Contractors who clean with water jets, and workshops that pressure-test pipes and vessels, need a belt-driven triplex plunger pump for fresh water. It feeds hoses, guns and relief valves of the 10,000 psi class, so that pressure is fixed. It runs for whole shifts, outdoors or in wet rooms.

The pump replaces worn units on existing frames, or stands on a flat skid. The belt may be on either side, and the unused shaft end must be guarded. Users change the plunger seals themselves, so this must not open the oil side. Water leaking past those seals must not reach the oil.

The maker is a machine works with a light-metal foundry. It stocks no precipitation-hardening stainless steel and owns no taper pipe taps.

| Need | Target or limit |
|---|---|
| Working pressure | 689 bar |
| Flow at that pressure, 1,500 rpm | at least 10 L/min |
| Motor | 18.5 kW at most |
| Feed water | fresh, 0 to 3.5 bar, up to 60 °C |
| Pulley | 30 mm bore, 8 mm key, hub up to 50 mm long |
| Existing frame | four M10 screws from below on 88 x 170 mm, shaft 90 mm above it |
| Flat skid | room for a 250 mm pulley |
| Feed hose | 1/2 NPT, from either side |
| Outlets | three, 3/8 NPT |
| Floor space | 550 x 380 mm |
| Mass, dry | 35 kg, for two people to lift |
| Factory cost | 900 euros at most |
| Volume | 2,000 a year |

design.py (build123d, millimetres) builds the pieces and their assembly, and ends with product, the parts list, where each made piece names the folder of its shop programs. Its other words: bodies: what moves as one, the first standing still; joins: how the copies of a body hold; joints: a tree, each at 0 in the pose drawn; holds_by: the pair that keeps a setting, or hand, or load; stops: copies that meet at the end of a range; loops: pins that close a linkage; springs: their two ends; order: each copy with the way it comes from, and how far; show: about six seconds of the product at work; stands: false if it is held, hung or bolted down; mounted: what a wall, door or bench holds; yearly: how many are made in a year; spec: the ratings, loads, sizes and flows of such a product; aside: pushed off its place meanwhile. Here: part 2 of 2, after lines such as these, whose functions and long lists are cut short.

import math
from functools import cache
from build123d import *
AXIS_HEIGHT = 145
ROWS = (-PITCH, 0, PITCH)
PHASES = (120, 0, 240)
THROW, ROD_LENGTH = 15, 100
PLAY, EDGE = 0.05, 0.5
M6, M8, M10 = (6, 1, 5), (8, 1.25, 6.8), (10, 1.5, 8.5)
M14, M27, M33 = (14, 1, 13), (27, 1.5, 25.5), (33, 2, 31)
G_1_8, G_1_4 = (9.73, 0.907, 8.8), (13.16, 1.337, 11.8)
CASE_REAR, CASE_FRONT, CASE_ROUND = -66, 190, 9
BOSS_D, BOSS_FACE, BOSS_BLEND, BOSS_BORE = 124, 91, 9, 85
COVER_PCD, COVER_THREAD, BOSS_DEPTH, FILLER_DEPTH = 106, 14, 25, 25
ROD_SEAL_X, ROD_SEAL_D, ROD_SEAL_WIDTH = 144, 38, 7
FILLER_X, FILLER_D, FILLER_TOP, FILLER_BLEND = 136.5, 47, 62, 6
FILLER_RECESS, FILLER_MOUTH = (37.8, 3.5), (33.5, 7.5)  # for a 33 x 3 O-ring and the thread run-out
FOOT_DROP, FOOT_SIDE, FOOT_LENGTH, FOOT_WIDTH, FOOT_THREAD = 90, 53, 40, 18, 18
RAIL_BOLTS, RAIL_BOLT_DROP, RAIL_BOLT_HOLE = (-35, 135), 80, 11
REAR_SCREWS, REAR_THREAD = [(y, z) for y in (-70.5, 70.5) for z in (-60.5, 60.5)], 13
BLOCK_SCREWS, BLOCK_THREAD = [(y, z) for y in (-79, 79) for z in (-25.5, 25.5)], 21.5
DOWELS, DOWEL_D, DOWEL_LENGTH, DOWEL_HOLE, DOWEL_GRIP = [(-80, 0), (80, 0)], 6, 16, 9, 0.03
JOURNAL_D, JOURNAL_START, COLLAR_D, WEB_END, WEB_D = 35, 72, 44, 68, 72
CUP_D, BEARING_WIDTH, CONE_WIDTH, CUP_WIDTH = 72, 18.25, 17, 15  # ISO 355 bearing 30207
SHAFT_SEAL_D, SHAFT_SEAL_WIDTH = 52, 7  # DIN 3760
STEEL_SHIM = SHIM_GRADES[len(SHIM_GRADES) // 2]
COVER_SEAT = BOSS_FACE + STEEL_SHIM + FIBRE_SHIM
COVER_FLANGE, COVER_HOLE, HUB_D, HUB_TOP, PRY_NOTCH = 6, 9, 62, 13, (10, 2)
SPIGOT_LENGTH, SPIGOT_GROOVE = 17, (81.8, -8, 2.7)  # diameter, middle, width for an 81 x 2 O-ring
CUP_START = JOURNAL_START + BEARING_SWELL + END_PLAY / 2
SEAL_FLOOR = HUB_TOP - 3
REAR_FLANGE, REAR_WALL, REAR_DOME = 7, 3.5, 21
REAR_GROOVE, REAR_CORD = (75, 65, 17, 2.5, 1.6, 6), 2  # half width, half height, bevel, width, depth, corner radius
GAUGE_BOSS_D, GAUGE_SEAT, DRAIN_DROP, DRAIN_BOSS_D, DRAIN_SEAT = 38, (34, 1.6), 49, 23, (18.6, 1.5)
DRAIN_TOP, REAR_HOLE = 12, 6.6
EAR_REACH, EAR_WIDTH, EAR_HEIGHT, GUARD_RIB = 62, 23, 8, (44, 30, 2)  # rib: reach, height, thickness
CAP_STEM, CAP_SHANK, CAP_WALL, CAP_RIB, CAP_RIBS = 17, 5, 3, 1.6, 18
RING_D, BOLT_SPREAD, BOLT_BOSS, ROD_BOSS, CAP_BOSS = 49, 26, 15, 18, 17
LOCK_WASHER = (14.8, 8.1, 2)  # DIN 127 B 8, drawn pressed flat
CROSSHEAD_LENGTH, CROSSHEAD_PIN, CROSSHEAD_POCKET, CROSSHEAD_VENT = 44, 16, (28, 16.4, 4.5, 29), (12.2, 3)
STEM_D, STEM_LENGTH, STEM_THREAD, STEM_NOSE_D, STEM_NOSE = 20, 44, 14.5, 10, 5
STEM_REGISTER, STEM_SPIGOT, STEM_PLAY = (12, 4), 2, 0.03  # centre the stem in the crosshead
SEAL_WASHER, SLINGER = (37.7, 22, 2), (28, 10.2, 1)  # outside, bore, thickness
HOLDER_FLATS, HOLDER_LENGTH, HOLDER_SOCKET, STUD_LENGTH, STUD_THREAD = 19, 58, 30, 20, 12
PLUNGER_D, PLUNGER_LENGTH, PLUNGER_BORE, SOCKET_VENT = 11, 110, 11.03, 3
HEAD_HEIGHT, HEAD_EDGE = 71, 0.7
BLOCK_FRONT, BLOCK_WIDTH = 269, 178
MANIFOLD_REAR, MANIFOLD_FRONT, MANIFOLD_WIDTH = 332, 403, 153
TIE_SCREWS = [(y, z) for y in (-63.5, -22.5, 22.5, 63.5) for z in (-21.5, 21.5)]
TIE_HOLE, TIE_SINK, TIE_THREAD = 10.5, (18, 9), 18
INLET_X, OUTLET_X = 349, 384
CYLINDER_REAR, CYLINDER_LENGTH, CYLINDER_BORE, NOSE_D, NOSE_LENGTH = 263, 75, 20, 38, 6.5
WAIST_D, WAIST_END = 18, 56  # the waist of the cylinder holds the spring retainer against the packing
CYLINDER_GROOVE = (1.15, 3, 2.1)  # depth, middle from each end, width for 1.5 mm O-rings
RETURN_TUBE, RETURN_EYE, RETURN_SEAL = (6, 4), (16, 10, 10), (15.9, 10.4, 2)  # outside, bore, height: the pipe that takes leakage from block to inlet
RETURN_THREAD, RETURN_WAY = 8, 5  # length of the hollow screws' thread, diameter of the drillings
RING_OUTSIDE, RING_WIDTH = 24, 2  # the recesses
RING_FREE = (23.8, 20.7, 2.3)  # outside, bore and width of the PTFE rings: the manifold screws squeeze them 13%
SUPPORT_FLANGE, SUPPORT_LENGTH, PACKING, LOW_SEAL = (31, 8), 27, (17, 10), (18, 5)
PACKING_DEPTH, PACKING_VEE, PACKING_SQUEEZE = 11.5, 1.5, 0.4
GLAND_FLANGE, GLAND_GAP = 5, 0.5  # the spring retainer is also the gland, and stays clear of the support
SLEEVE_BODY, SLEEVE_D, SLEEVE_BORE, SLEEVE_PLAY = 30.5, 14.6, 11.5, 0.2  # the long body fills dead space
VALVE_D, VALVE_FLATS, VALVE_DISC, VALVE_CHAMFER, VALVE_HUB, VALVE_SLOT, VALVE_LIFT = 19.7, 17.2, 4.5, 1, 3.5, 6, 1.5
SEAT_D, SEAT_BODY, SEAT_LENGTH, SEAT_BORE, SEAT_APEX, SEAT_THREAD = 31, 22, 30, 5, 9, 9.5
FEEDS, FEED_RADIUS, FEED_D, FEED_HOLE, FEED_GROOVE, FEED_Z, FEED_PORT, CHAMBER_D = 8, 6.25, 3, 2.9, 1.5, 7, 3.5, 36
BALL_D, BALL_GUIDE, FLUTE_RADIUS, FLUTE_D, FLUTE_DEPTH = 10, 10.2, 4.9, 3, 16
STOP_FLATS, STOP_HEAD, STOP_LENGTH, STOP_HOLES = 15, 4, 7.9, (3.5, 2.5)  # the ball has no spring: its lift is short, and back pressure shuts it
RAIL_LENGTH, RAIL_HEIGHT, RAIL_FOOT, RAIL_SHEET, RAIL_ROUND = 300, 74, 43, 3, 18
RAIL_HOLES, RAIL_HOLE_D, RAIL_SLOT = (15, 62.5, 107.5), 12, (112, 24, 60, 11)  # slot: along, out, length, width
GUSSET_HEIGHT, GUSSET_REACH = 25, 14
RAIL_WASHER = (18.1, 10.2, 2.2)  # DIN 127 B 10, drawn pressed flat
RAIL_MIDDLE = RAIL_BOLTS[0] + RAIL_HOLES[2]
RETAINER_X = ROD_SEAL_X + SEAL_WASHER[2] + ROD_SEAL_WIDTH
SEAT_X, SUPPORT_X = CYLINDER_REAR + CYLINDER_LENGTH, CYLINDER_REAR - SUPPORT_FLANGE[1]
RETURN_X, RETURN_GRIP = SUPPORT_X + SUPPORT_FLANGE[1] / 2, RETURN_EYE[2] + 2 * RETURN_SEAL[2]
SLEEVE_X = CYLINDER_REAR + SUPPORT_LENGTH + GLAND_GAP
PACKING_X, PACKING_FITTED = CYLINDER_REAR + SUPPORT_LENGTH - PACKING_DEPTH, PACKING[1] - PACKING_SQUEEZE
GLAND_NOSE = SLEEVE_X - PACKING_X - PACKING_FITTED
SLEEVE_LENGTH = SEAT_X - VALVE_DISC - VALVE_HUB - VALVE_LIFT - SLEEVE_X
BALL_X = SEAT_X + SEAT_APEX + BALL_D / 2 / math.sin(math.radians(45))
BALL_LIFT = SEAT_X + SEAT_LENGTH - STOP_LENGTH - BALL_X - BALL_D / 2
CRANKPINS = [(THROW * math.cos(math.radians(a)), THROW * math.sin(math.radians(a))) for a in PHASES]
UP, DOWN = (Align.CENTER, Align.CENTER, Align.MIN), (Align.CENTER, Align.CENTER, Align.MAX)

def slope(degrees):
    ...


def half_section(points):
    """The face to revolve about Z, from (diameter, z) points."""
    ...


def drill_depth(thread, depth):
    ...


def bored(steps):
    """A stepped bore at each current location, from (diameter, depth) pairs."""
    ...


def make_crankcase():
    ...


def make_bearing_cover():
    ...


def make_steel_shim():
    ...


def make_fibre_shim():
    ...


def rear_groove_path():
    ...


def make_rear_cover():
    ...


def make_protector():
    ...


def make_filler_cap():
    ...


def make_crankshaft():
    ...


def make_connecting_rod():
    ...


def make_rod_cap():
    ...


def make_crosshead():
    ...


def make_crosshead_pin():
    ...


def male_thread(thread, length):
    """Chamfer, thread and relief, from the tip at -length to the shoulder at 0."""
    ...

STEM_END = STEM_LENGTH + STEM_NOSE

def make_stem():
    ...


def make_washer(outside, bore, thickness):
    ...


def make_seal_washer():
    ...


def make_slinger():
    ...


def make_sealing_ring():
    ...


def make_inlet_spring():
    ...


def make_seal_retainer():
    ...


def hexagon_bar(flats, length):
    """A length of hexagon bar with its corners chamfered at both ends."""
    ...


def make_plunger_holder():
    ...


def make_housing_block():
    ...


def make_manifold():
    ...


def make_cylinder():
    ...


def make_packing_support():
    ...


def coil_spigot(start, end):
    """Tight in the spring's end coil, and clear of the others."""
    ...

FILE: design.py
def vee(d):
    """How far the packing's front face is sunk at diameter d."""
    return PACKING_VEE * (1 - abs(2 * d - PACKING[0] - PLUNGER_D) / (PACKING[0] - PLUNGER_D))


GLAND = [*[(d, -GLAND_NOSE - vee(d)) for d in (SLEEVE_BORE, (PACKING[0] + PLUNGER_D) / 2, PACKING[0] - SLEEVE_PLAY)], (PACKING[0] - SLEEVE_PLAY, 0)]

SLEEVE = [(CYLINDER_BORE - SLEEVE_PLAY, 0), (CYLINDER_BORE - SLEEVE_PLAY, GLAND_FLANGE), (WAIST_D - SLEEVE_PLAY, GLAND_FLANGE), (WAIST_D - SLEEVE_PLAY, SLEEVE_BODY),
          *coil_spigot(SLEEVE_BODY, SLEEVE_LENGTH)]
VALVE = [(VALVE_D, 0), (VALVE_D, VALVE_DISC - VALVE_CHAMFER), (VALVE_D - 2 * VALVE_CHAMFER, VALVE_DISC), *coil_spigot(VALVE_DISC, VALVE_DISC + VALVE_HUB)]


def make_spring_retainer():
    with BuildPart() as sleeve:
        revolve(half_section([*GLAND, *SLEEVE, (SLEEVE_BORE, SLEEVE_LENGTH)]), Axis.Z)
    return sleeve.part


def make_inlet_valve():
    with BuildPart() as valve:
        revolve(half_section([(0, 0), *VALVE, (0, VALVE_DISC + VALVE_HUB)]), Axis.Z)
        Box(VALVE_FLATS, VALVE_FLATS, VALVE_D, mode=Mode.INTERSECT)
        with Locations((0, 0, VALVE_DISC)):
            Box(VALVE_D, VALVE_SLOT, VALVE_HUB, align=UP, mode=Mode.SUBTRACT)
        Hole(SEAT_BORE / 2)
    return valve.part


SEAT = [(SEAT_D, 0), (SEAT_D, SEAT_BODY), (CYLINDER_BORE - PLAY, SEAT_BODY), (CYLINDER_BORE - PLAY, SEAT_LENGTH - EDGE), (CYLINDER_BORE - 1, SEAT_LENGTH)]
SEAT_INSIDE = [(M14[2], SEAT_LENGTH), (M14[2], SEAT_LENGTH - drill_depth(M14, SEAT_THREAD)), (BALL_GUIDE, SEAT_LENGTH - drill_depth(M14, SEAT_THREAD)),
               (BALL_GUIDE, SEAT_APEX + BALL_GUIDE / 2), (SEAT_BORE, SEAT_APEX + SEAT_BORE / 2), (SEAT_BORE, 0)]


def make_valve_seat():
    with BuildPart() as seat:
        revolve(half_section(SEAT + SEAT_INSIDE), Axis.Z)
        with Locations((0, 0, SEAT_LENGTH)):
            bored([(M14[0], SEAT_THREAD)])
            with PolarLocations(FLUTE_RADIUS, 6, 30):  # the water passes the ball in these flutes
                bored([(FLUTE_D, FLUTE_DEPTH)])
        with BuildSketch():
            Circle(FEED_RADIUS + FEED_D / 2)
            Circle(FEED_RADIUS - FEED_D / 2, mode=Mode.SUBTRACT)
        extrude(amount=FEED_GROOVE, mode=Mode.SUBTRACT)
        with PolarLocations(FEED_RADIUS, FEEDS):
            Cylinder(FEED_HOLE / 2, FEED_Z, align=UP, mode=Mode.SUBTRACT)
            with Locations(Location((-0.5, 0, FEED_Z), (0, 90, 0))):
                Cylinder(FEED_PORT / 2, SEAT_D / 2, align=UP, mode=Mode.SUBTRACT)
                Cone(0, FEED_PORT / 2, FEED_PORT / 2 * slope(31), align=DOWN, mode=Mode.SUBTRACT)
    return seat.part


def make_ball_stop():
    with BuildPart() as stop:
        with BuildSketch():
            RegularPolygon(STOP_FLATS / 2, 6, major_radius=False)
        extrude(amount=STOP_HEAD)
        revolve(half_section([(0, -STOP_LENGTH), *male_thread(M14, STOP_LENGTH), (0, 0)]), Axis.Z)
        with PolarLocations(STOP_HOLES[0], 6):
            Hole(STOP_HOLES[1] / 2)
    return stop.part


def rail_form(inset):
    """All that lies in the rail's angle, from its back (inset 0) or from its face (inset one sheet)."""
    ridge = Vector(0, GUSSET_REACH - RAIL_SHEET, GUSSET_HEIGHT - RAIL_SHEET)
    with BuildPart() as form:
        with BuildSketch(Plane.YZ) as angle, Locations((-inset, inset)):
            Rectangle(RAIL_HEIGHT * 2, RAIL_HEIGHT * 2, align=(Align.MAX, Align.MIN))
            fillet(angle.vertices().sort_by_distance((0, 0, 0))[0], 2 * RAIL_SHEET - inset)
        extrude(amount=RAIL_LENGTH / 2 + 20, both=True)
        with BuildSketch(Plane((0, -GUSSET_REACH, RAIL_SHEET), x_dir=(1, 0, 0), z_dir=-ridge)) as vee:
            with Locations(*[(x, 0.8 - (RAIL_SHEET - inset) * math.sqrt(2)) for x in (-RAIL_HOLES[1], RAIL_HOLES[1])]):
                Rectangle(30, 30, rotation=-135, align=Align.MIN)
            fillet(vee.vertices().group_by(Axis.Y)[-1], 1 + inset)
        extrude(amount=2 * GUSSET_HEIGHT, both=True, mode=Mode.SUBTRACT)
    return form.part


def make_rail():
    along, out, length, width = RAIL_SLOT
    with BuildPart() as rail:
        add(rail_form(0))
        add(rail_form(RAIL_SHEET), mode=Mode.SUBTRACT)
        with BuildSketch(Plane.XZ):
            RectangleRounded(RAIL_LENGTH, 2 * RAIL_HEIGHT, RAIL_ROUND)
            with Locations(*[(s * x, AXIS_HEIGHT - RAIL_BOLT_DROP) for x in RAIL_HOLES for s in (-1, 1)]):
                Circle(RAIL_HOLE_D / 2, mode=Mode.SUBTRACT)
        extrude(amount=RAIL_FOOT, mode=Mode.INTERSECT)
        with BuildSketch():
            RectangleRounded(RAIL_LENGTH, 2 * RAIL_FOOT, RAIL_ROUND)
            with Locations((-along, -out), (along, -out)):
                SlotOverall(length, width, mode=Mode.SUBTRACT)
        extrude(amount=RAIL_HEIGHT, mode=Mode.INTERSECT)
    return rail.part


# ---- Bought parts
def hexagon_head(flats, height):
    with BuildPart() as head:
        with BuildSketch():
            RegularPolygon(flats / 2, 6, major_radius=False)
        extrude(amount=height)
        revolve(half_section([(0, 0), (flats * 1.2, 0), (flats * 1.2, height - flats / 12), (flats * 0.92, height), (0, height)]), Axis.Z, mode=Mode.INTERSECT)
    return head.part


def sems_screw(d, length, flats):
    """Hexagon screw with a cross recess and captive spring and flat washers."""
    washer, head = d / 5, d * 0.7
    with BuildPart() as screw:
        Cylinder(d, washer, align=UP)
        Cylinder(d * 0.87, 2 * washer, align=UP)
        Cylinder(d / 2, length - 2 * washer, align=DOWN)
        with Locations((0, 0, 2 * washer)):
            add(hexagon_head(flats, head))
        with BuildSketch(Plane.XZ, Plane.YZ):
            Polygon((-d * 0.45, 2 * washer + head), (0, 2 * washer + 1), (d * 0.45, 2 * washer + head), align=None)
        extrude(amount=d / 11, both=True, mode=Mode.SUBTRACT)
    return screw.part


def socket_screw(d, length):
    """ISO 4762."""
    with BuildPart() as screw:
        Cylinder(d * 0.8 + (0.1 if d == 8 else 0), d, align=UP)
        chamfer(screw.edges().sort_by(Axis.Z)[-1], d * 0.09)
        Cylinder(d / 2, length, align=DOWN)
        chamfer(screw.edges().sort_by(Axis.Z)[0], 0.6)
        with BuildSketch(Plane.XY.offset(d)):
            RegularPolygon((d - 2) / 2, 6, major_radius=False)
        extrude(amount=-0.55 * d, mode=Mode.SUBTRACT)
    return screw.part


def hexagon_screw(d, length, flats, head):
    with BuildPart() as screw:
        add(hexagon_head(flats, head))
        Cylinder(d / 2, length, align=DOWN)
        chamfer(screw.edges().sort_by(Axis.Z)[0], 0.6)
    return screw.part


def hollow_screw():
    """Clamps an eye of the return pipe and lets the water through."""
    with BuildPart() as screw:
        add(hexagon_screw(G_1_8[0], RETURN_GRIP + RETURN_THREAD, 14, 6))
        with BuildSketch(Plane.XZ), Locations((G_1_8[0] / 2, -RETURN_GRIP / 2)):
            Rectangle(2, RETURN_TUBE[0])
        revolve(axis=Axis.Z, mode=Mode.SUBTRACT)
        with Locations((0, 0, -RETURN_GRIP / 2)):
            Cylinder(1.5, 2 * G_1_8[0], rotation=(0, 90, 0), mode=Mode.SUBTRACT)
        with Locations((0, 0, 2 - RETURN_GRIP / 2)):
            bored([(RETURN_TUBE[1], RETURN_GRIP + RETURN_THREAD)])
    return screw.part

def return_pipe():
    """A straight tube with an eye at each end, from the block's port to the manifold's."""
    length, (outside, bore, height) = INLET_X - RETURN_X, RETURN_EYE
    with BuildPart() as pipe:
        with Locations((length / 2, 0, height / 2)):
            Cylinder(RETURN_TUBE[0] / 2, length, rotation=(0, 90, 0))
        with Locations((0, 0, 0), (length, 0, 0)):
            Cylinder(outside / 2, height, align=UP)
        with Locations((0, 0, 0), (length, 0, 0)):
            Cylinder(bore / 2, height, align=UP, mode=Mode.SUBTRACT)
        with Locations((length / 2, 0, height / 2)):
            Cylinder(RETURN_TUBE[1] / 2, length, rotation=(0, 90, 0), mode=Mode.SUBTRACT)
    return pipe.part


def nut():
    """ISO 4032 M10."""
    with BuildPart() as part:
        add(hexagon_bar(16, 8.4))
        Hole(M10[0] / 2)
    return part.part


def rod(d, length, align=UP):
    with BuildPart() as part:
        Cylinder(d / 2, length, align=align)
        chamfer(part.edges().filter_by(GeomType.CIRCLE), 0.6)
    return part.part


def o_ring(bore, cord):
    return Torus((bore + cord) / 2, cord / 2)


def ring(points):
    with BuildPart() as part:
        revolve(half_section(points), Axis.Z)
    return part.part


def lip_seal(shaft, outside, width, grip=0.3):
    """Open toward z = 0, where the lip grips the shaft; as much oversize in its bore."""
    wall = (outside - shaft) / 5
    return ring([(outside + grip, 0), (outside + grip, width), (shaft + 0.6, width), (shaft - grip, 1.5), (shaft + wall, 0.5), (shaft + 1.5 * wall, width - 2), (outside - wall, width - 2), (outside - wall, 0)])


def v_packing():
    front = [(d, PACKING_FITTED - vee(d)) for d in (PACKING[0], (PACKING[0] + PLUNGER_D) / 2, PLUNGER_D)]
    return ring([(PLUNGER_D, 0), (PACKING[0], 0), *front])


def rear_o_ring():
    path = rear_groove_path()
    with BuildPart() as cord:
        with BuildSketch(Plane(path @ 0, z_dir=path % 0)):
            Circle(REAR_CORD / 2)
        sweep(path=path)
    return cord.part


def oil_gauge():
    with BuildPart() as gauge:
        add(hexagon_head(34, 4))
        Cylinder(13, 6, align=UP)
        Cylinder(M27[0] / 2, 10, align=DOWN)
        with Locations((0, 0, 3)):
            bored([(20, 13)])
    return gauge.part


def level(x=0, y=0, z=0, turn=(0, 0, 0)):
    """A place counted from the middle of the crank axis."""
    return Location((x, y, AXIS_HEIGHT + z), turn)


FORWARD, BACKWARD, NEAR, FAR = (0, 90, 0), (0, -90, 0), (90, 0, 0), (-90, 0, 0)

WRIST = [x + math.sqrt(ROD_LENGTH ** 2 - z ** 2) for x, z in CRANKPINS]
REAR = Plane((CASE_REAR, 0, AXIS_HEIGHT), x_dir=(0, -1, 0), z_dir=(-1, 0, 0)).location

if __name__ == "__main__":
    sides = [level(turn=NEAR), level(turn=FAR)]
    rods = [level(x, y, z, NEAR) * Rot(0, 0, -math.degrees(math.asin(z / ROD_LENGTH))) for y, (x, z) in zip(ROWS, CRANKPINS)]
    cap_seats = [at * Location((-CAP_BOSS, s * BOLT_SPREAD, 0), BACKWARD) for at in rods for s in (-1, 1)]
    crossheads = [level(x - CROSSHEAD_PIN, y, 0, FORWARD) for x, y in zip(WRIST, ROWS)]
    stems = [at * Pos(Z=CROSSHEAD_LENGTH) for at in crossheads]
    holders = [at * Pos(Z=STEM_LENGTH + SLINGER[2]) for at in stems]
    head = lambda x: level() * Plane.YZ.offset(x).location
    three = lambda x, piece, turn=FORWARD: [level(x, y, 0, turn) * piece for y in ROWS]
    each = lambda places, piece: [at * piece for at in places]
    shims = lambda z: [at * Pos(Z=z) * Rot(Z=a) for at in sides for a in (22.5, 202.5)]
    bolts = [level(x, 0, -RAIL_BOLT_DROP, turn) * Pos(Z=FOOT_SIDE + RAIL_SHEET) for turn in (NEAR, FAR) for x in RAIL_BOLTS]
    cover_face = COVER_SEAT + COVER_FLANGE
    cone = ring([(JOURNAL_D, 0), (54, 0), (67, 3.25), (60, CONE_WIDTH - 1), (48, CONE_WIDTH), (JOURNAL_D, CONE_WIDTH)])
    cup = ring([(67.2, BEARING_WIDTH - CUP_WIDTH), (CUP_D, BEARING_WIDTH - CUP_WIDTH), (CUP_D, BEARING_WIDTH), (59, BEARING_WIDTH)])
    assembly = Compound(children=[
        level() * make_crankcase(),  # Crankcase-1
        level(turn=FAR) * make_crankshaft(),  # Crankshaft-1
        *each([at * Pos(Z=JOURNAL_START) for at in sides], cone),  # Bearing cone
        *each([at * Pos(Z=CUP_START) for at in sides], cup),  # Bearing cup
        *each([at * Pos(Z=COVER_SEAT) for at in sides], make_bearing_cover()),  # Bearing cover
        *each(shims(BOSS_FACE), make_steel_shim()),  # Steel shim
        *each(shims(BOSS_FACE + STEEL_SHIM), make_fibre_shim()),  # Fibre shim
        *each([at * Pos(Z=COVER_SEAT + SPIGOT_GROOVE[1]) for at in sides], o_ring(81, 2)),  # Cover O-ring
        *each([at * Pos(Z=COVER_SEAT + SEAL_FLOOR - SHAFT_SEAL_WIDTH) for at in sides], lip_seal(JOURNAL_D, SHAFT_SEAL_D, SHAFT_SEAL_WIDTH)),  # Shaft seal
        *each([at * Rot(Z=a) * Pos(COVER_PCD / 2, 0, cover_face) for at in sides for a in range(45, 360, 90)], sems_screw(8, 20, 13)),  # Cover screw
        sides[0] * Pos(Z=cover_face) * make_protector(),  # Shaft protector-1
        *each([sides[0] * Pos(s * COVER_PCD / 2, 0, cover_face + EAR_HEIGHT) for s in (-1, 1)], sems_screw(8, 30, 13)),  # Protector screw
        REAR * make_rear_cover(),  # Rear cover-1
        REAR * Pos(Z=REAR_GROOVE[4] / 2) * rear_o_ring(),  # Rear O-ring-1
        *each([REAR * Pos(y, z, REAR_FLANGE) for y, z in REAR_SCREWS], sems_screw(6, 20, 10)),  # Rear screw
        REAR * Pos(Z=REAR_DOME) * oil_gauge(),  # Oil gauge-1
        REAR * Pos(Z=REAR_DOME - GAUGE_SEAT[1]) * make_washer(32, M27[0], 2),  # Gauge gasket-1
        REAR * Pos(0, -DRAIN_DROP, DRAIN_TOP) * hexagon_screw(G_1_4[0], 11, 19, 7),  # Drain plug-1
        REAR * Pos(0, -DRAIN_DROP, DRAIN_TOP - DRAIN_SEAT[1] / 2) * o_ring(13, 2),  # Drain O-ring-1
        level(FILLER_X, 0, FILLER_TOP) * make_filler_cap(),  # Filler cap-1
        level(FILLER_X, 0, FILLER_TOP - FILLER_RECESS[1] + 1.5) * o_ring(33, 3),  # Filler O-ring-1
        *each(rods, make_connecting_rod()),  # Connecting rod
        *each([at * Rot(Z=180) for at in rods], make_rod_cap()),  # Rod cap
        *each(cap_seats, make_washer(*LOCK_WASHER)),  # Rod washer
        *each([at * Pos(Z=LOCK_WASHER[2]) for at in cap_seats], socket_screw(8, 30)),  # Rod screw
        *each(crossheads, make_crosshead()),  # Crosshead
        *each([level(x, y, 0, NEAR) for x, y in zip(WRIST, ROWS)], make_crosshead_pin()),  # Crosshead pin
        *each(stems, make_stem()),  # Stem
        *each([at * Pos(Z=STEM_END + STUD_LENGTH / 2) for at in stems], rod(6, STUD_LENGTH, DOWN)),  # Stud
        *each([at * Pos(Z=STEM_LENGTH) for at in stems], make_slinger()),  # Slinger
        *each(holders, make_plunger_holder()),  # Plunger holder
        *each([at * Pos(Z=HOLDER_LENGTH - HOLDER_SOCKET) for at in holders], rod(PLUNGER_D, PLUNGER_LENGTH)),  # Plunger
        *three(ROD_SEAL_X, make_seal_washer()),  # Seal washer
        *three(ROD_SEAL_X + SEAL_WASHER[2], lip_seal(STEM_D, ROD_SEAL_D, ROD_SEAL_WIDTH)),  # Rod seal
        *three(RETAINER_X, make_seal_retainer()),  # Seal retainer
        *each([*[level(CASE_FRONT - DOWEL_LENGTH / 2, y, z, FORWARD) for y, z in DOWELS], level(RETURN_X, BLOCK_WIDTH / 2 - DOWEL_LENGTH - EDGE, 0, FAR)], rod(DOWEL_D, DOWEL_LENGTH)),  # Dowel
        head(CASE_FRONT) * make_housing_block(),  # Housing block-1
        *each([level(BLOCK_FRONT, y, z, FORWARD) for y, z in BLOCK_SCREWS], make_washer(20, 10.5, 2)),  # Block washer
        *each([level(BLOCK_FRONT + 2, y, z, FORWARD) for y, z in BLOCK_SCREWS], socket_screw(10, 100)),  # Block screw
        *three(SUPPORT_X, lip_seal(PLUNGER_D, *LOW_SEAL, grip=0.06), BACKWARD),  # Low-pressure seal
        *three(CYLINDER_REAR, make_packing_support()),  # Packing support
        *three(PACKING_X, v_packing()),  # V-packing
        *three(CYLINDER_REAR, make_cylinder()),  # Cylinder
        *each([level(x + (RING_WIDTH - RING_FREE[2]) / 2, y, 0, FORWARD) for x in (CYLINDER_REAR, SEAT_X - RING_WIDTH, SEAT_X + SEAT_BODY) for y in ROWS], make_sealing_ring()),  # Sealing ring
        *three(CYLINDER_REAR + CYLINDER_GROOVE[1], o_ring(37.5, 1.5)),  # Cylinder rear O-ring
        *three(SEAT_X - CYLINDER_GROOVE[1], o_ring(35.5, 1.5)),  # Cylinder front O-ring
        *three(SLEEVE_X, make_spring_retainer()),  # Spring retainer
        *three(SLEEVE_X + SLEEVE_BODY, make_inlet_spring()),  # Inlet spring
        *three(SEAT_X, make_inlet_valve(), BACKWARD),  # Inlet valve
        *three(SEAT_X, make_valve_seat()),  # Valve seat
        *three(BALL_X, Sphere(BALL_D / 2)),  # Ball
        *three(SEAT_X + SEAT_LENGTH, make_ball_stop()),  # Ball stop
        head(MANIFOLD_REAR) * make_manifold(),  # Manifold-1
        *each([level(MANIFOLD_FRONT - TIE_SINK[1], y, z, FORWARD) for y, z in TIE_SCREWS], socket_screw(10, 140)),  # Manifold screw
        level(RETURN_X, 0, HEAD_HEIGHT / 2 + RETURN_SEAL[2]) * return_pipe(),  # Return pipe-1
        *each([level(x, 0, HEAD_HEIGHT / 2 + z) for x in (RETURN_X, INLET_X) for z in (0, RETURN_GRIP - RETURN_SEAL[2])], make_washer(*RETURN_SEAL)),  # Return seal
        *each([level(x, 0, HEAD_HEIGHT / 2 + RETURN_GRIP) for x in (RETURN_X, INLET_X)], hollow_screw()),  # Hollow screw
        *each([Location((RAIL_MIDDLE, -FOOT_SIDE, 0)), Location((RAIL_MIDDLE, FOOT_SIDE, 0), (0, 0, 180))], make_rail()),  # Rail
        *each(bolts[:2], make_washer(*RAIL_WASHER)),  # Rail washer
        *each(bolts[2:], hexagon_screw(10, 140, 16, 6.4)),  # Rail bolt
        *each([at * Pos(Z=RAIL_WASHER[2]) for at in bolts[:2]], nut()),  # Rail nut
    ])

X, Y, Z, BACK, TOWARD = [1, 0, 0], [0, 1, 0], [0, 0, 1], [-1, 0, 0], [0, -1, 0]
LINES = list(enumerate(ROWS, 1))


def made(name, material, finish, **more):
    return {name: {"folder": name.lower().replace(" ", "_"), "material": material, "finish": finish, **more}}


def thread(size, male, start, end):
    return {"male": male, "d": size[0], "pitch": size[1], "from": start, "to": end}


def seal(name):
    return {"bought": name, "material": "rubber NBR", "finish": "black rubber"}


def stainless(name, **more):
    return {"bought": name, "material": "stainless steel 304", "finish": "stainless steel", **more}


def lock_washer(size, finish):
    return {"bought": f"spring lock washer DIN 127 B {size}", "material": "spring steel", "finish": finish}


def sems(size, length):
    return stainless(f"hexagon screw with captive washers M{size[0]} x {length}", threads=[thread(size, True, [0, 0, 0], [0, 0, size[0] * 0.4 - length])])


def copies(name, first, last):
    return [f"{name}-{n}" for n in range(first, last + 1)]


def put(names, way, travel, **more):
    return {"put": [names] if isinstance(names, str) else names, "from": way, "travel": travel, **more}


def group(name, first, steps, way, travel):
    return [{"group": name, "steps": [{"put": [first]}, *steps]}, put("@" + name, way, travel)]


def each_line(name, way, travel):
    return put(copies(name, 1, 3), way, travel)


def rod_steps(n):
    return group(f"rod {n}", f"Crosshead-{n}", [put(f"Stem-{n}", X, 20), put(f"Connecting rod-{n}", BACK, 40), put(f"Crosshead pin-{n}", Y, 40)], BACK, 280)


def cap_steps(n):
    x, z = CRANKPINS[n - 1]
    way = [x - WRIST[n - 1], 0, z]
    return [put(f"Rod cap-{n}", way, 90), *[put(copies(name, 2 * n - 1, 2 * n), way, 90) for name in ("Rod washer", "Rod screw")]]


def side_steps(n, way):
    return [put(copies("Steel shim", 2 * n - 1, 2 * n), way, 90), put(copies("Fibre shim", 2 * n - 1, 2 * n), way, 90),
            *group(f"cover {n}", f"Bearing cover-{n}", [put(f"{name}-{n}", [-v for v in way], 40) for name in ("Shaft seal", "Bearing cup", "Cover O-ring")], way, 110),
            put(copies("Cover screw", 4 * n - 3, 4 * n), way, 30)]


def valves_at(angle):
    """Each inlet valve is open while its plunger retreats, each ball while it advances."""
    move = {"crank": angle}
    for (n, _), phase in zip(LINES, PHASES):
        sucking = (angle - 30 - phase) % 360 < 180
        move |= {f"inlet {n}": VALVE_LIFT * sucking, f"outlet {n}": BALL_LIFT * (not sucking)}
    return move


PAINT, BRIGHT = "#8e9092 paint", "stainless steel"
HEAD_STEEL = "stainless steel 316"
CYLINDER_STEEL = MANIFOLD_STEEL = "stainless steel 420"
VALVE_STEEL = "stainless steel 420"
ROD_BRONZE = "phosphor bronze"
BEARING = {"bought": "taper roller bearing 30207, 35 x 72 x 18.25", "material": "bearing steel 100Cr6", "finish": "steel"}
PLUNGER_LOAD = 6550
product = {
    "name": "Triplex plunger pump", "yearly": 2000,
    "pieces": {
        # The crankcase is heat treated to T6 before machining
        **made("Crankcase", "aluminium A356", PAINT, threads=[thread(M33, False, [FILLER_X, 0, FILLER_TOP - FILLER_MOUTH[1]], [FILLER_X, 0, FILLER_TOP - CAP_STEM])]),
        **made("Bearing cover", "aluminium A380", PAINT), **made("Rear cover", "aluminium A380", PAINT),
        **made("Steel shim", "stainless steel 316", BRIGHT), **made("Fibre shim", "card", "grey card"),
        **made("Shaft protector", "PA6", "#909294 plastic"),
        **made("Filler cap", "ABS", "#606264 plastic", threads=[thread(M33, True, [0, 0, -CAP_SHANK], [0, 0, -CAP_STEM])]),
        **made("Crankshaft", "alloy steel 42CrMo4", "steel"),
        **made("Connecting rod", ROD_BRONZE, "bronze"), **made("Rod cap", ROD_BRONZE, "bronze"),
        **made("Crosshead", "phosphor bronze", "bronze", threads=[thread(M8, False, [0, 0, CROSSHEAD_LENGTH - STEM_REGISTER[1]], [0, 0, CROSSHEAD_POCKET[3]])]),
        **made("Crosshead pin", "alloy steel 42CrMo4", "steel"),
        **made("Stem", "stainless steel 316", BRIGHT, threads=[thread(M8, True, [0, 0, -STEM_SPIGOT], [0, 0, -STEM_THREAD])]),
        **made("Slinger", "stainless steel 304", BRIGHT), **made("Plunger holder", "stainless steel 304", BRIGHT),
        **made("Seal washer", "steel DC01", "chrome"), **made("Seal retainer", "PP", "black plastic"),
        **made("Housing block", HEAD_STEEL, BRIGHT), **made("Manifold", MANIFOLD_STEEL, BRIGHT), **made("Cylinder", CYLINDER_STEEL, BRIGHT),
        **made("Packing support", "phosphor bronze", "bronze"), **made("Sealing ring", "PTFE", "white plastic"),
        **made("Spring retainer", "PET", "white plastic"), **made("Inlet spring", "stainless steel 304", BRIGHT), **made("Inlet valve", VALVE_STEEL, BRIGHT),
        **made("Valve seat", VALVE_STEEL, BRIGHT, threads=[thread(M14, False, [0, 0, SEAT_LENGTH], [0, 0, SEAT_LENGTH - SEAT_THREAD])]),
        **made("Ball stop", "stainless steel 316", BRIGHT, threads=[thread(M14, True, [0, 0, 0], [0, 0, -STOP_LENGTH])]),
        **made("Rail", "structural steel S355", "zinc steel"),
        "Bearing cone": BEARING, "Bearing cup": BEARING,  # the rollers and cage are drawn as part of the cone
        "Plunger": {"bought": "ground alumina ceramic rod 11 x 110", "material": "ceramic", "finish": "white ceramic", "grams": 41},
        "Ball": {"bought": "ceramic ball 10, grade 10", "material": "ceramic", "finish": "white ceramic", "grams": 2},
        "V-packing": {"bought": "V-packing seal set 11 x 17 x 10, UHMW-PE", "material": "HDPE", "finish": "white plastic"},  # a stack of UHMW-PE rings, drawn as one and as the gland squeezes it
        "Low-pressure seal": {"bought": "spring-loaded PTFE lip seal 11 x 18 x 5", "material": "PTFE", "finish": "black plastic"},  # its stainless spring is not drawn
        "Shaft seal": seal("shaft seal DIN 3760 35 x 52 x 7"), "Rod seal": seal("rod oil seal 20 x 38 x 7"),
        "Cover O-ring": seal("ORING 81x2"), "Filler O-ring": seal("ORING 33x3"), "Drain O-ring": seal("ORING 13x2"),
        "Cylinder rear O-ring": seal("ORING 37.5x1.5"), "Cylinder front O-ring": seal("ORING 35.5x1.5"),
        "Rear O-ring": seal("O-ring 162 x 2, laid in its groove"), "Gauge gasket": seal("flat gasket 27 x 32 x 2"),
        "Oil gauge": {"bought": "oil sight glass M27 x 1.5", "material": "PC", "finish": "clear", "threads": [thread(M27, True, [0, 0, 0], [0, 0, -10])]},
        "Drain plug": {"bought": "hexagon drain plug G1/4", "material": "mild steel S235", "finish": "chrome", "threads": [thread(G_1_4, True, [0, 0, 0], [0, 0, -11])]},
        "Return pipe": stainless("pipe 6 x 1 with a banjo eye for G1/8 at each end, 90 between centres"),
        "Return seal": seal("bonded seal G1/8"),  # its steel ring is drawn as part of the rubber
        "Hollow screw": stainless("banjo screw G1/8", threads=[thread(G_1_8, True, [0, 0, -RETURN_GRIP], [0, 0, -RETURN_GRIP - RETURN_THREAD])]),
        "Cover screw": sems(M8, 20), "Protector screw": sems(M8, 30), "Rear screw": sems(M6, 20),
        "Rod screw": {"bought": "ISO4762 M8x30"}, "Rod washer": lock_washer(8, "blackened steel"),
        "Stud": stainless("ROD M6x20"), "Dowel": stainless("ISO2338 6x16"),
        "Block screw": stainless("ISO4762 M10x100"), "Block washer": stainless("ISO7089 M10"), "Manifold screw": stainless("ISO4762 M10x140"),  # class A2-80, with anti-seize; the manifold screws are tightened to 22 kN
        "Rail bolt": {"bought": "ISO4017 M10x140"}, "Rail washer": lock_washer(10, "zinc steel"), "Rail nut": {"bought": "ISO4032 M10"}},

    "bodies": {
        "frame": ["Crankcase-1"], "crank": ["Crankshaft-1", "Bearing cone-1", "Bearing cone-2"],
        **{f"rod {n}": [f"Connecting rod-{n}", f"Rod cap-{n}", *copies("Rod washer", 2 * n - 1, 2 * n), *copies("Rod screw", 2 * n - 1, 2 * n)] for n, _ in LINES},
        **{f"plunger {n}": [f"{name}-{n}" for name in ("Crosshead", "Crosshead pin", "Stem", "Stud", "Slinger", "Plunger holder", "Plunger")] for n, _ in LINES},
        **{f"disc {n}": [f"Inlet valve-{n}"] for n, _ in LINES}, **{f"ball {n}": [f"Ball-{n}"] for n, _ in LINES}},
    # The threads of stems, studs, plunger holders and ball stops are also set with locking compound
    "joins": [["Dowel-3", "Housing block-1", "press"],  # closes the block's cross drilling, set in sealing compound
              *[join for n in (1, 2) for join in ([f"Bearing cone-{n}", "Crankshaft-1", "press"], [f"Bearing cup-{n}", f"Bearing cover-{n}", "press"],
                                                  [f"Shaft seal-{n}", f"Bearing cover-{n}", "press"], [f"Dowel-{n}", "Crankcase-1", "press"])],
              *[join for n, _ in LINES for join in ([f"Plunger-{n}", f"Plunger holder-{n}", "glue"], [f"Rod seal-{n}", "Crankcase-1", "press"],
                                                    [f"Crosshead pin-{n}", f"Crosshead-{n}", "press"])]],
    # The crank turns with its top toward the head, which presses the crossheads on the closed side of their guides.
    "joints": [{"name": "crank", "type": "hinge", "on": "frame", "moves": "crank", "at": [0, 0, AXIS_HEIGHT], "axis": Y},
               *[joint for (n, y), (x, z), wrist in zip(LINES, CRANKPINS, WRIST) for joint in (
                   {"name": f"big end {n}", "type": "hinge", "on": "crank", "moves": f"rod {n}", "at": [x, y, AXIS_HEIGHT + z], "axis": Y},
                   {"name": f"stroke {n}", "type": "slide", "on": "frame", "moves": f"plunger {n}", "at": [wrist, y, AXIS_HEIGHT], "axis": X,
                    "range": [ROD_LENGTH - THROW - wrist, ROD_LENGTH + THROW - wrist]},
                   {"name": f"inlet {n}", "type": "slide", "on": "frame", "moves": f"disc {n}", "at": [SEAT_X, y, AXIS_HEIGHT], "axis": BACK, "range": [0, VALVE_LIFT], "holds_by": "load"},
                   {"name": f"outlet {n}", "type": "slide", "on": "frame", "moves": f"ball {n}", "at": [BALL_X, y, AXIS_HEIGHT], "axis": X, "range": [0, BALL_LIFT], "holds_by": "load"})]],
    "loops": [{"between": [f"rod {n}", f"plunger {n}"], "at": [wrist, y, AXIS_HEIGHT], "axis": Y} for (n, y), wrist in zip(LINES, WRIST)],
    "stops": [{"joint": f"{joint} {n}", "at": at, "between": [f"{mover}-{n}", f"{stop}-{n}"]} for n, _ in LINES for joint, at, mover, stop in (
        ("inlet", 0, "Inlet valve", "Valve seat"), ("inlet", VALVE_LIFT, "Inlet valve", "Spring retainer"),
        ("outlet", 0, "Ball", "Valve seat"), ("outlet", BALL_LIFT, "Ball", "Ball stop"))],
    "springs": [{"copy": f"Inlet spring-{n}", "from": ["frame", [SLEEVE_X + SLEEVE_BODY, y, AXIS_HEIGHT]], "to": [f"disc {n}", [SEAT_X - VALVE_DISC, y, AXIS_HEIGHT]]} for n, y in LINES],

    "order": [
        {"put": ["Crankcase-1"]}, put(copies("Dowel", 1, 2), X, 20),
        *[step for n, _ in LINES for step in rod_steps(n)],
        {"group": "crank", "steps": [{"put": ["Crankshaft-1"]}, put("Bearing cone-1", TOWARD, 110), put("Bearing cone-2", Y, 110)]},
        {"put": ["@crank"], "path": [[-6, 0, 0], [0, -280, 0]],
         "aside": {f"{name}-{n}": [WEB_D / 2 - 3.5 - x, 0, 0] for (n, _), (x, _) in zip(LINES, CRANKPINS) for name in ("Connecting rod", "Crosshead", "Crosshead pin", "Stem")}},
        *[step for n, _ in LINES for step in cap_steps(n)], *side_steps(1, TOWARD), *side_steps(2, Y),
        *group("back", "Rear cover-1", [put("Rear O-ring-1", X, 10), put(["Gauge gasket-1", "Drain O-ring-1"], BACK, 20), put(["Oil gauge-1", "Drain plug-1"], BACK, 20)], BACK, 30),
        put(copies("Rear screw", 1, 4), BACK, 30),
        *[each_line(name, X, 70) for name in ("Seal washer", "Rod seal", "Stud", "Slinger")],
        # Each ceramic is bonded into its holder on the bench, in a jig that keeps it within 0.02 of the register's axis.
        *[step for n, _ in LINES for step in group(f"bonded plunger {n}", f"Plunger holder-{n}", [put(f"Plunger-{n}", X, 40)], X, 70)],
        each_line("Seal retainer", X, 190),
        *group("block", "Housing block-1", [put("Dowel-3", Y, 30)], X, 150), put(copies("Block washer", 1, 4), X, 10), put(copies("Block screw", 1, 4), X, 110),
        *[each_line(name, X, 90) for name in ("Low-pressure seal", "Packing support", "V-packing", "Spring retainer")],
        *[step for n, _ in LINES for step in group(f"cylinder {n}", f"Cylinder-{n}", [
            put([f"Sealing ring-{n}", f"Cylinder rear O-ring-{n}"], BACK, 10), put([f"Sealing ring-{n + 3}", f"Cylinder front O-ring-{n}"], X, 10)], X, 80)],
        *[step for n, _ in LINES for step in group(f"sprung valve {n}", f"Inlet valve-{n}", [put(f"Inlet spring-{n}", BACK, 10)], X, 60)],
        *group("manifold", "Manifold-1", [put(copies("Sealing ring", 7, 9), BACK, 40), *[step for n, _ in LINES for step in group(
            f"seat {n}", f"Valve seat-{n}", [put(f"Ball-{n}", X, 30), put(f"Ball stop-{n}", X, 15)], BACK, 50)]], X, 20),
        put(copies("Manifold screw", 1, 8), X, 150),
        put(["Return seal-1", "Return seal-3"], Z, 30), put("Return pipe-1", Z, 30),
        put(["Return seal-2", "Return seal-4"], Z, 30), put(copies("Hollow screw", 1, 2), Z, 40),
        put("Shaft protector-1", TOWARD, 80), put(copies("Protector screw", 1, 2), TOWARD, 30),
        put("Filler O-ring-1", Z, 20), put("Filler cap-1", Z, 30),
        put("Rail-1", TOWARD, 60), put("Rail-2", Y, 60), put(copies("Rail bolt", 1, 2), Y, 150),
        put(copies("Rail washer", 1, 2), TOWARD, 40), put(copies("Rail nut", 1, 2), TOWARD, 40)],
    "show": [{"move": valves_at(angle), "seconds": 0.33, "steady": True} for angle in range(60, 1081, 60)],
    "stands": False, "mounted": ["Rail-1", "Rail-2"],  # it stands on its rails, and is bolted down against the belt
    "spec": {
        "size": [496, None, None], "grams": 29000, "mates": [["Manifold-1", "1/2 NPT"], ["Manifold-1", "3/8 NPT"], ["Crankcase-1", "M10"]],
        "work": [{"drive": "crank", "by": "motor", "out": f"stroke {n}", "travel": 2 * THROW, "newtons": PLUNGER_LOAD} for n, _ in LINES],
        "loads": [{"joint": "crank", "newton_metres": 98}, {"in": "Manifold-1", "bar": 689}, {"in": "Cylinder-2", "bar": 689},
                  {"on": "Plunger-2", "newtons": PLUNGER_LOAD, "way": BACK}],
        "flows": [{"of": "water", "bar": 689, "bore": 3, "in": [INLET_X, 5 - MANIFOLD_WIDTH / 2, AXIS_HEIGHT], "out": [OUTLET_X, 5 - MANIFOLD_WIDTH / 2, AXIS_HEIGHT],
                   "open": {"inlet 2": VALVE_LIFT, "outlet 2": BALL_LIFT}, "shut": {"inlet 2": 0, "outlet 2": 0}}]},
}
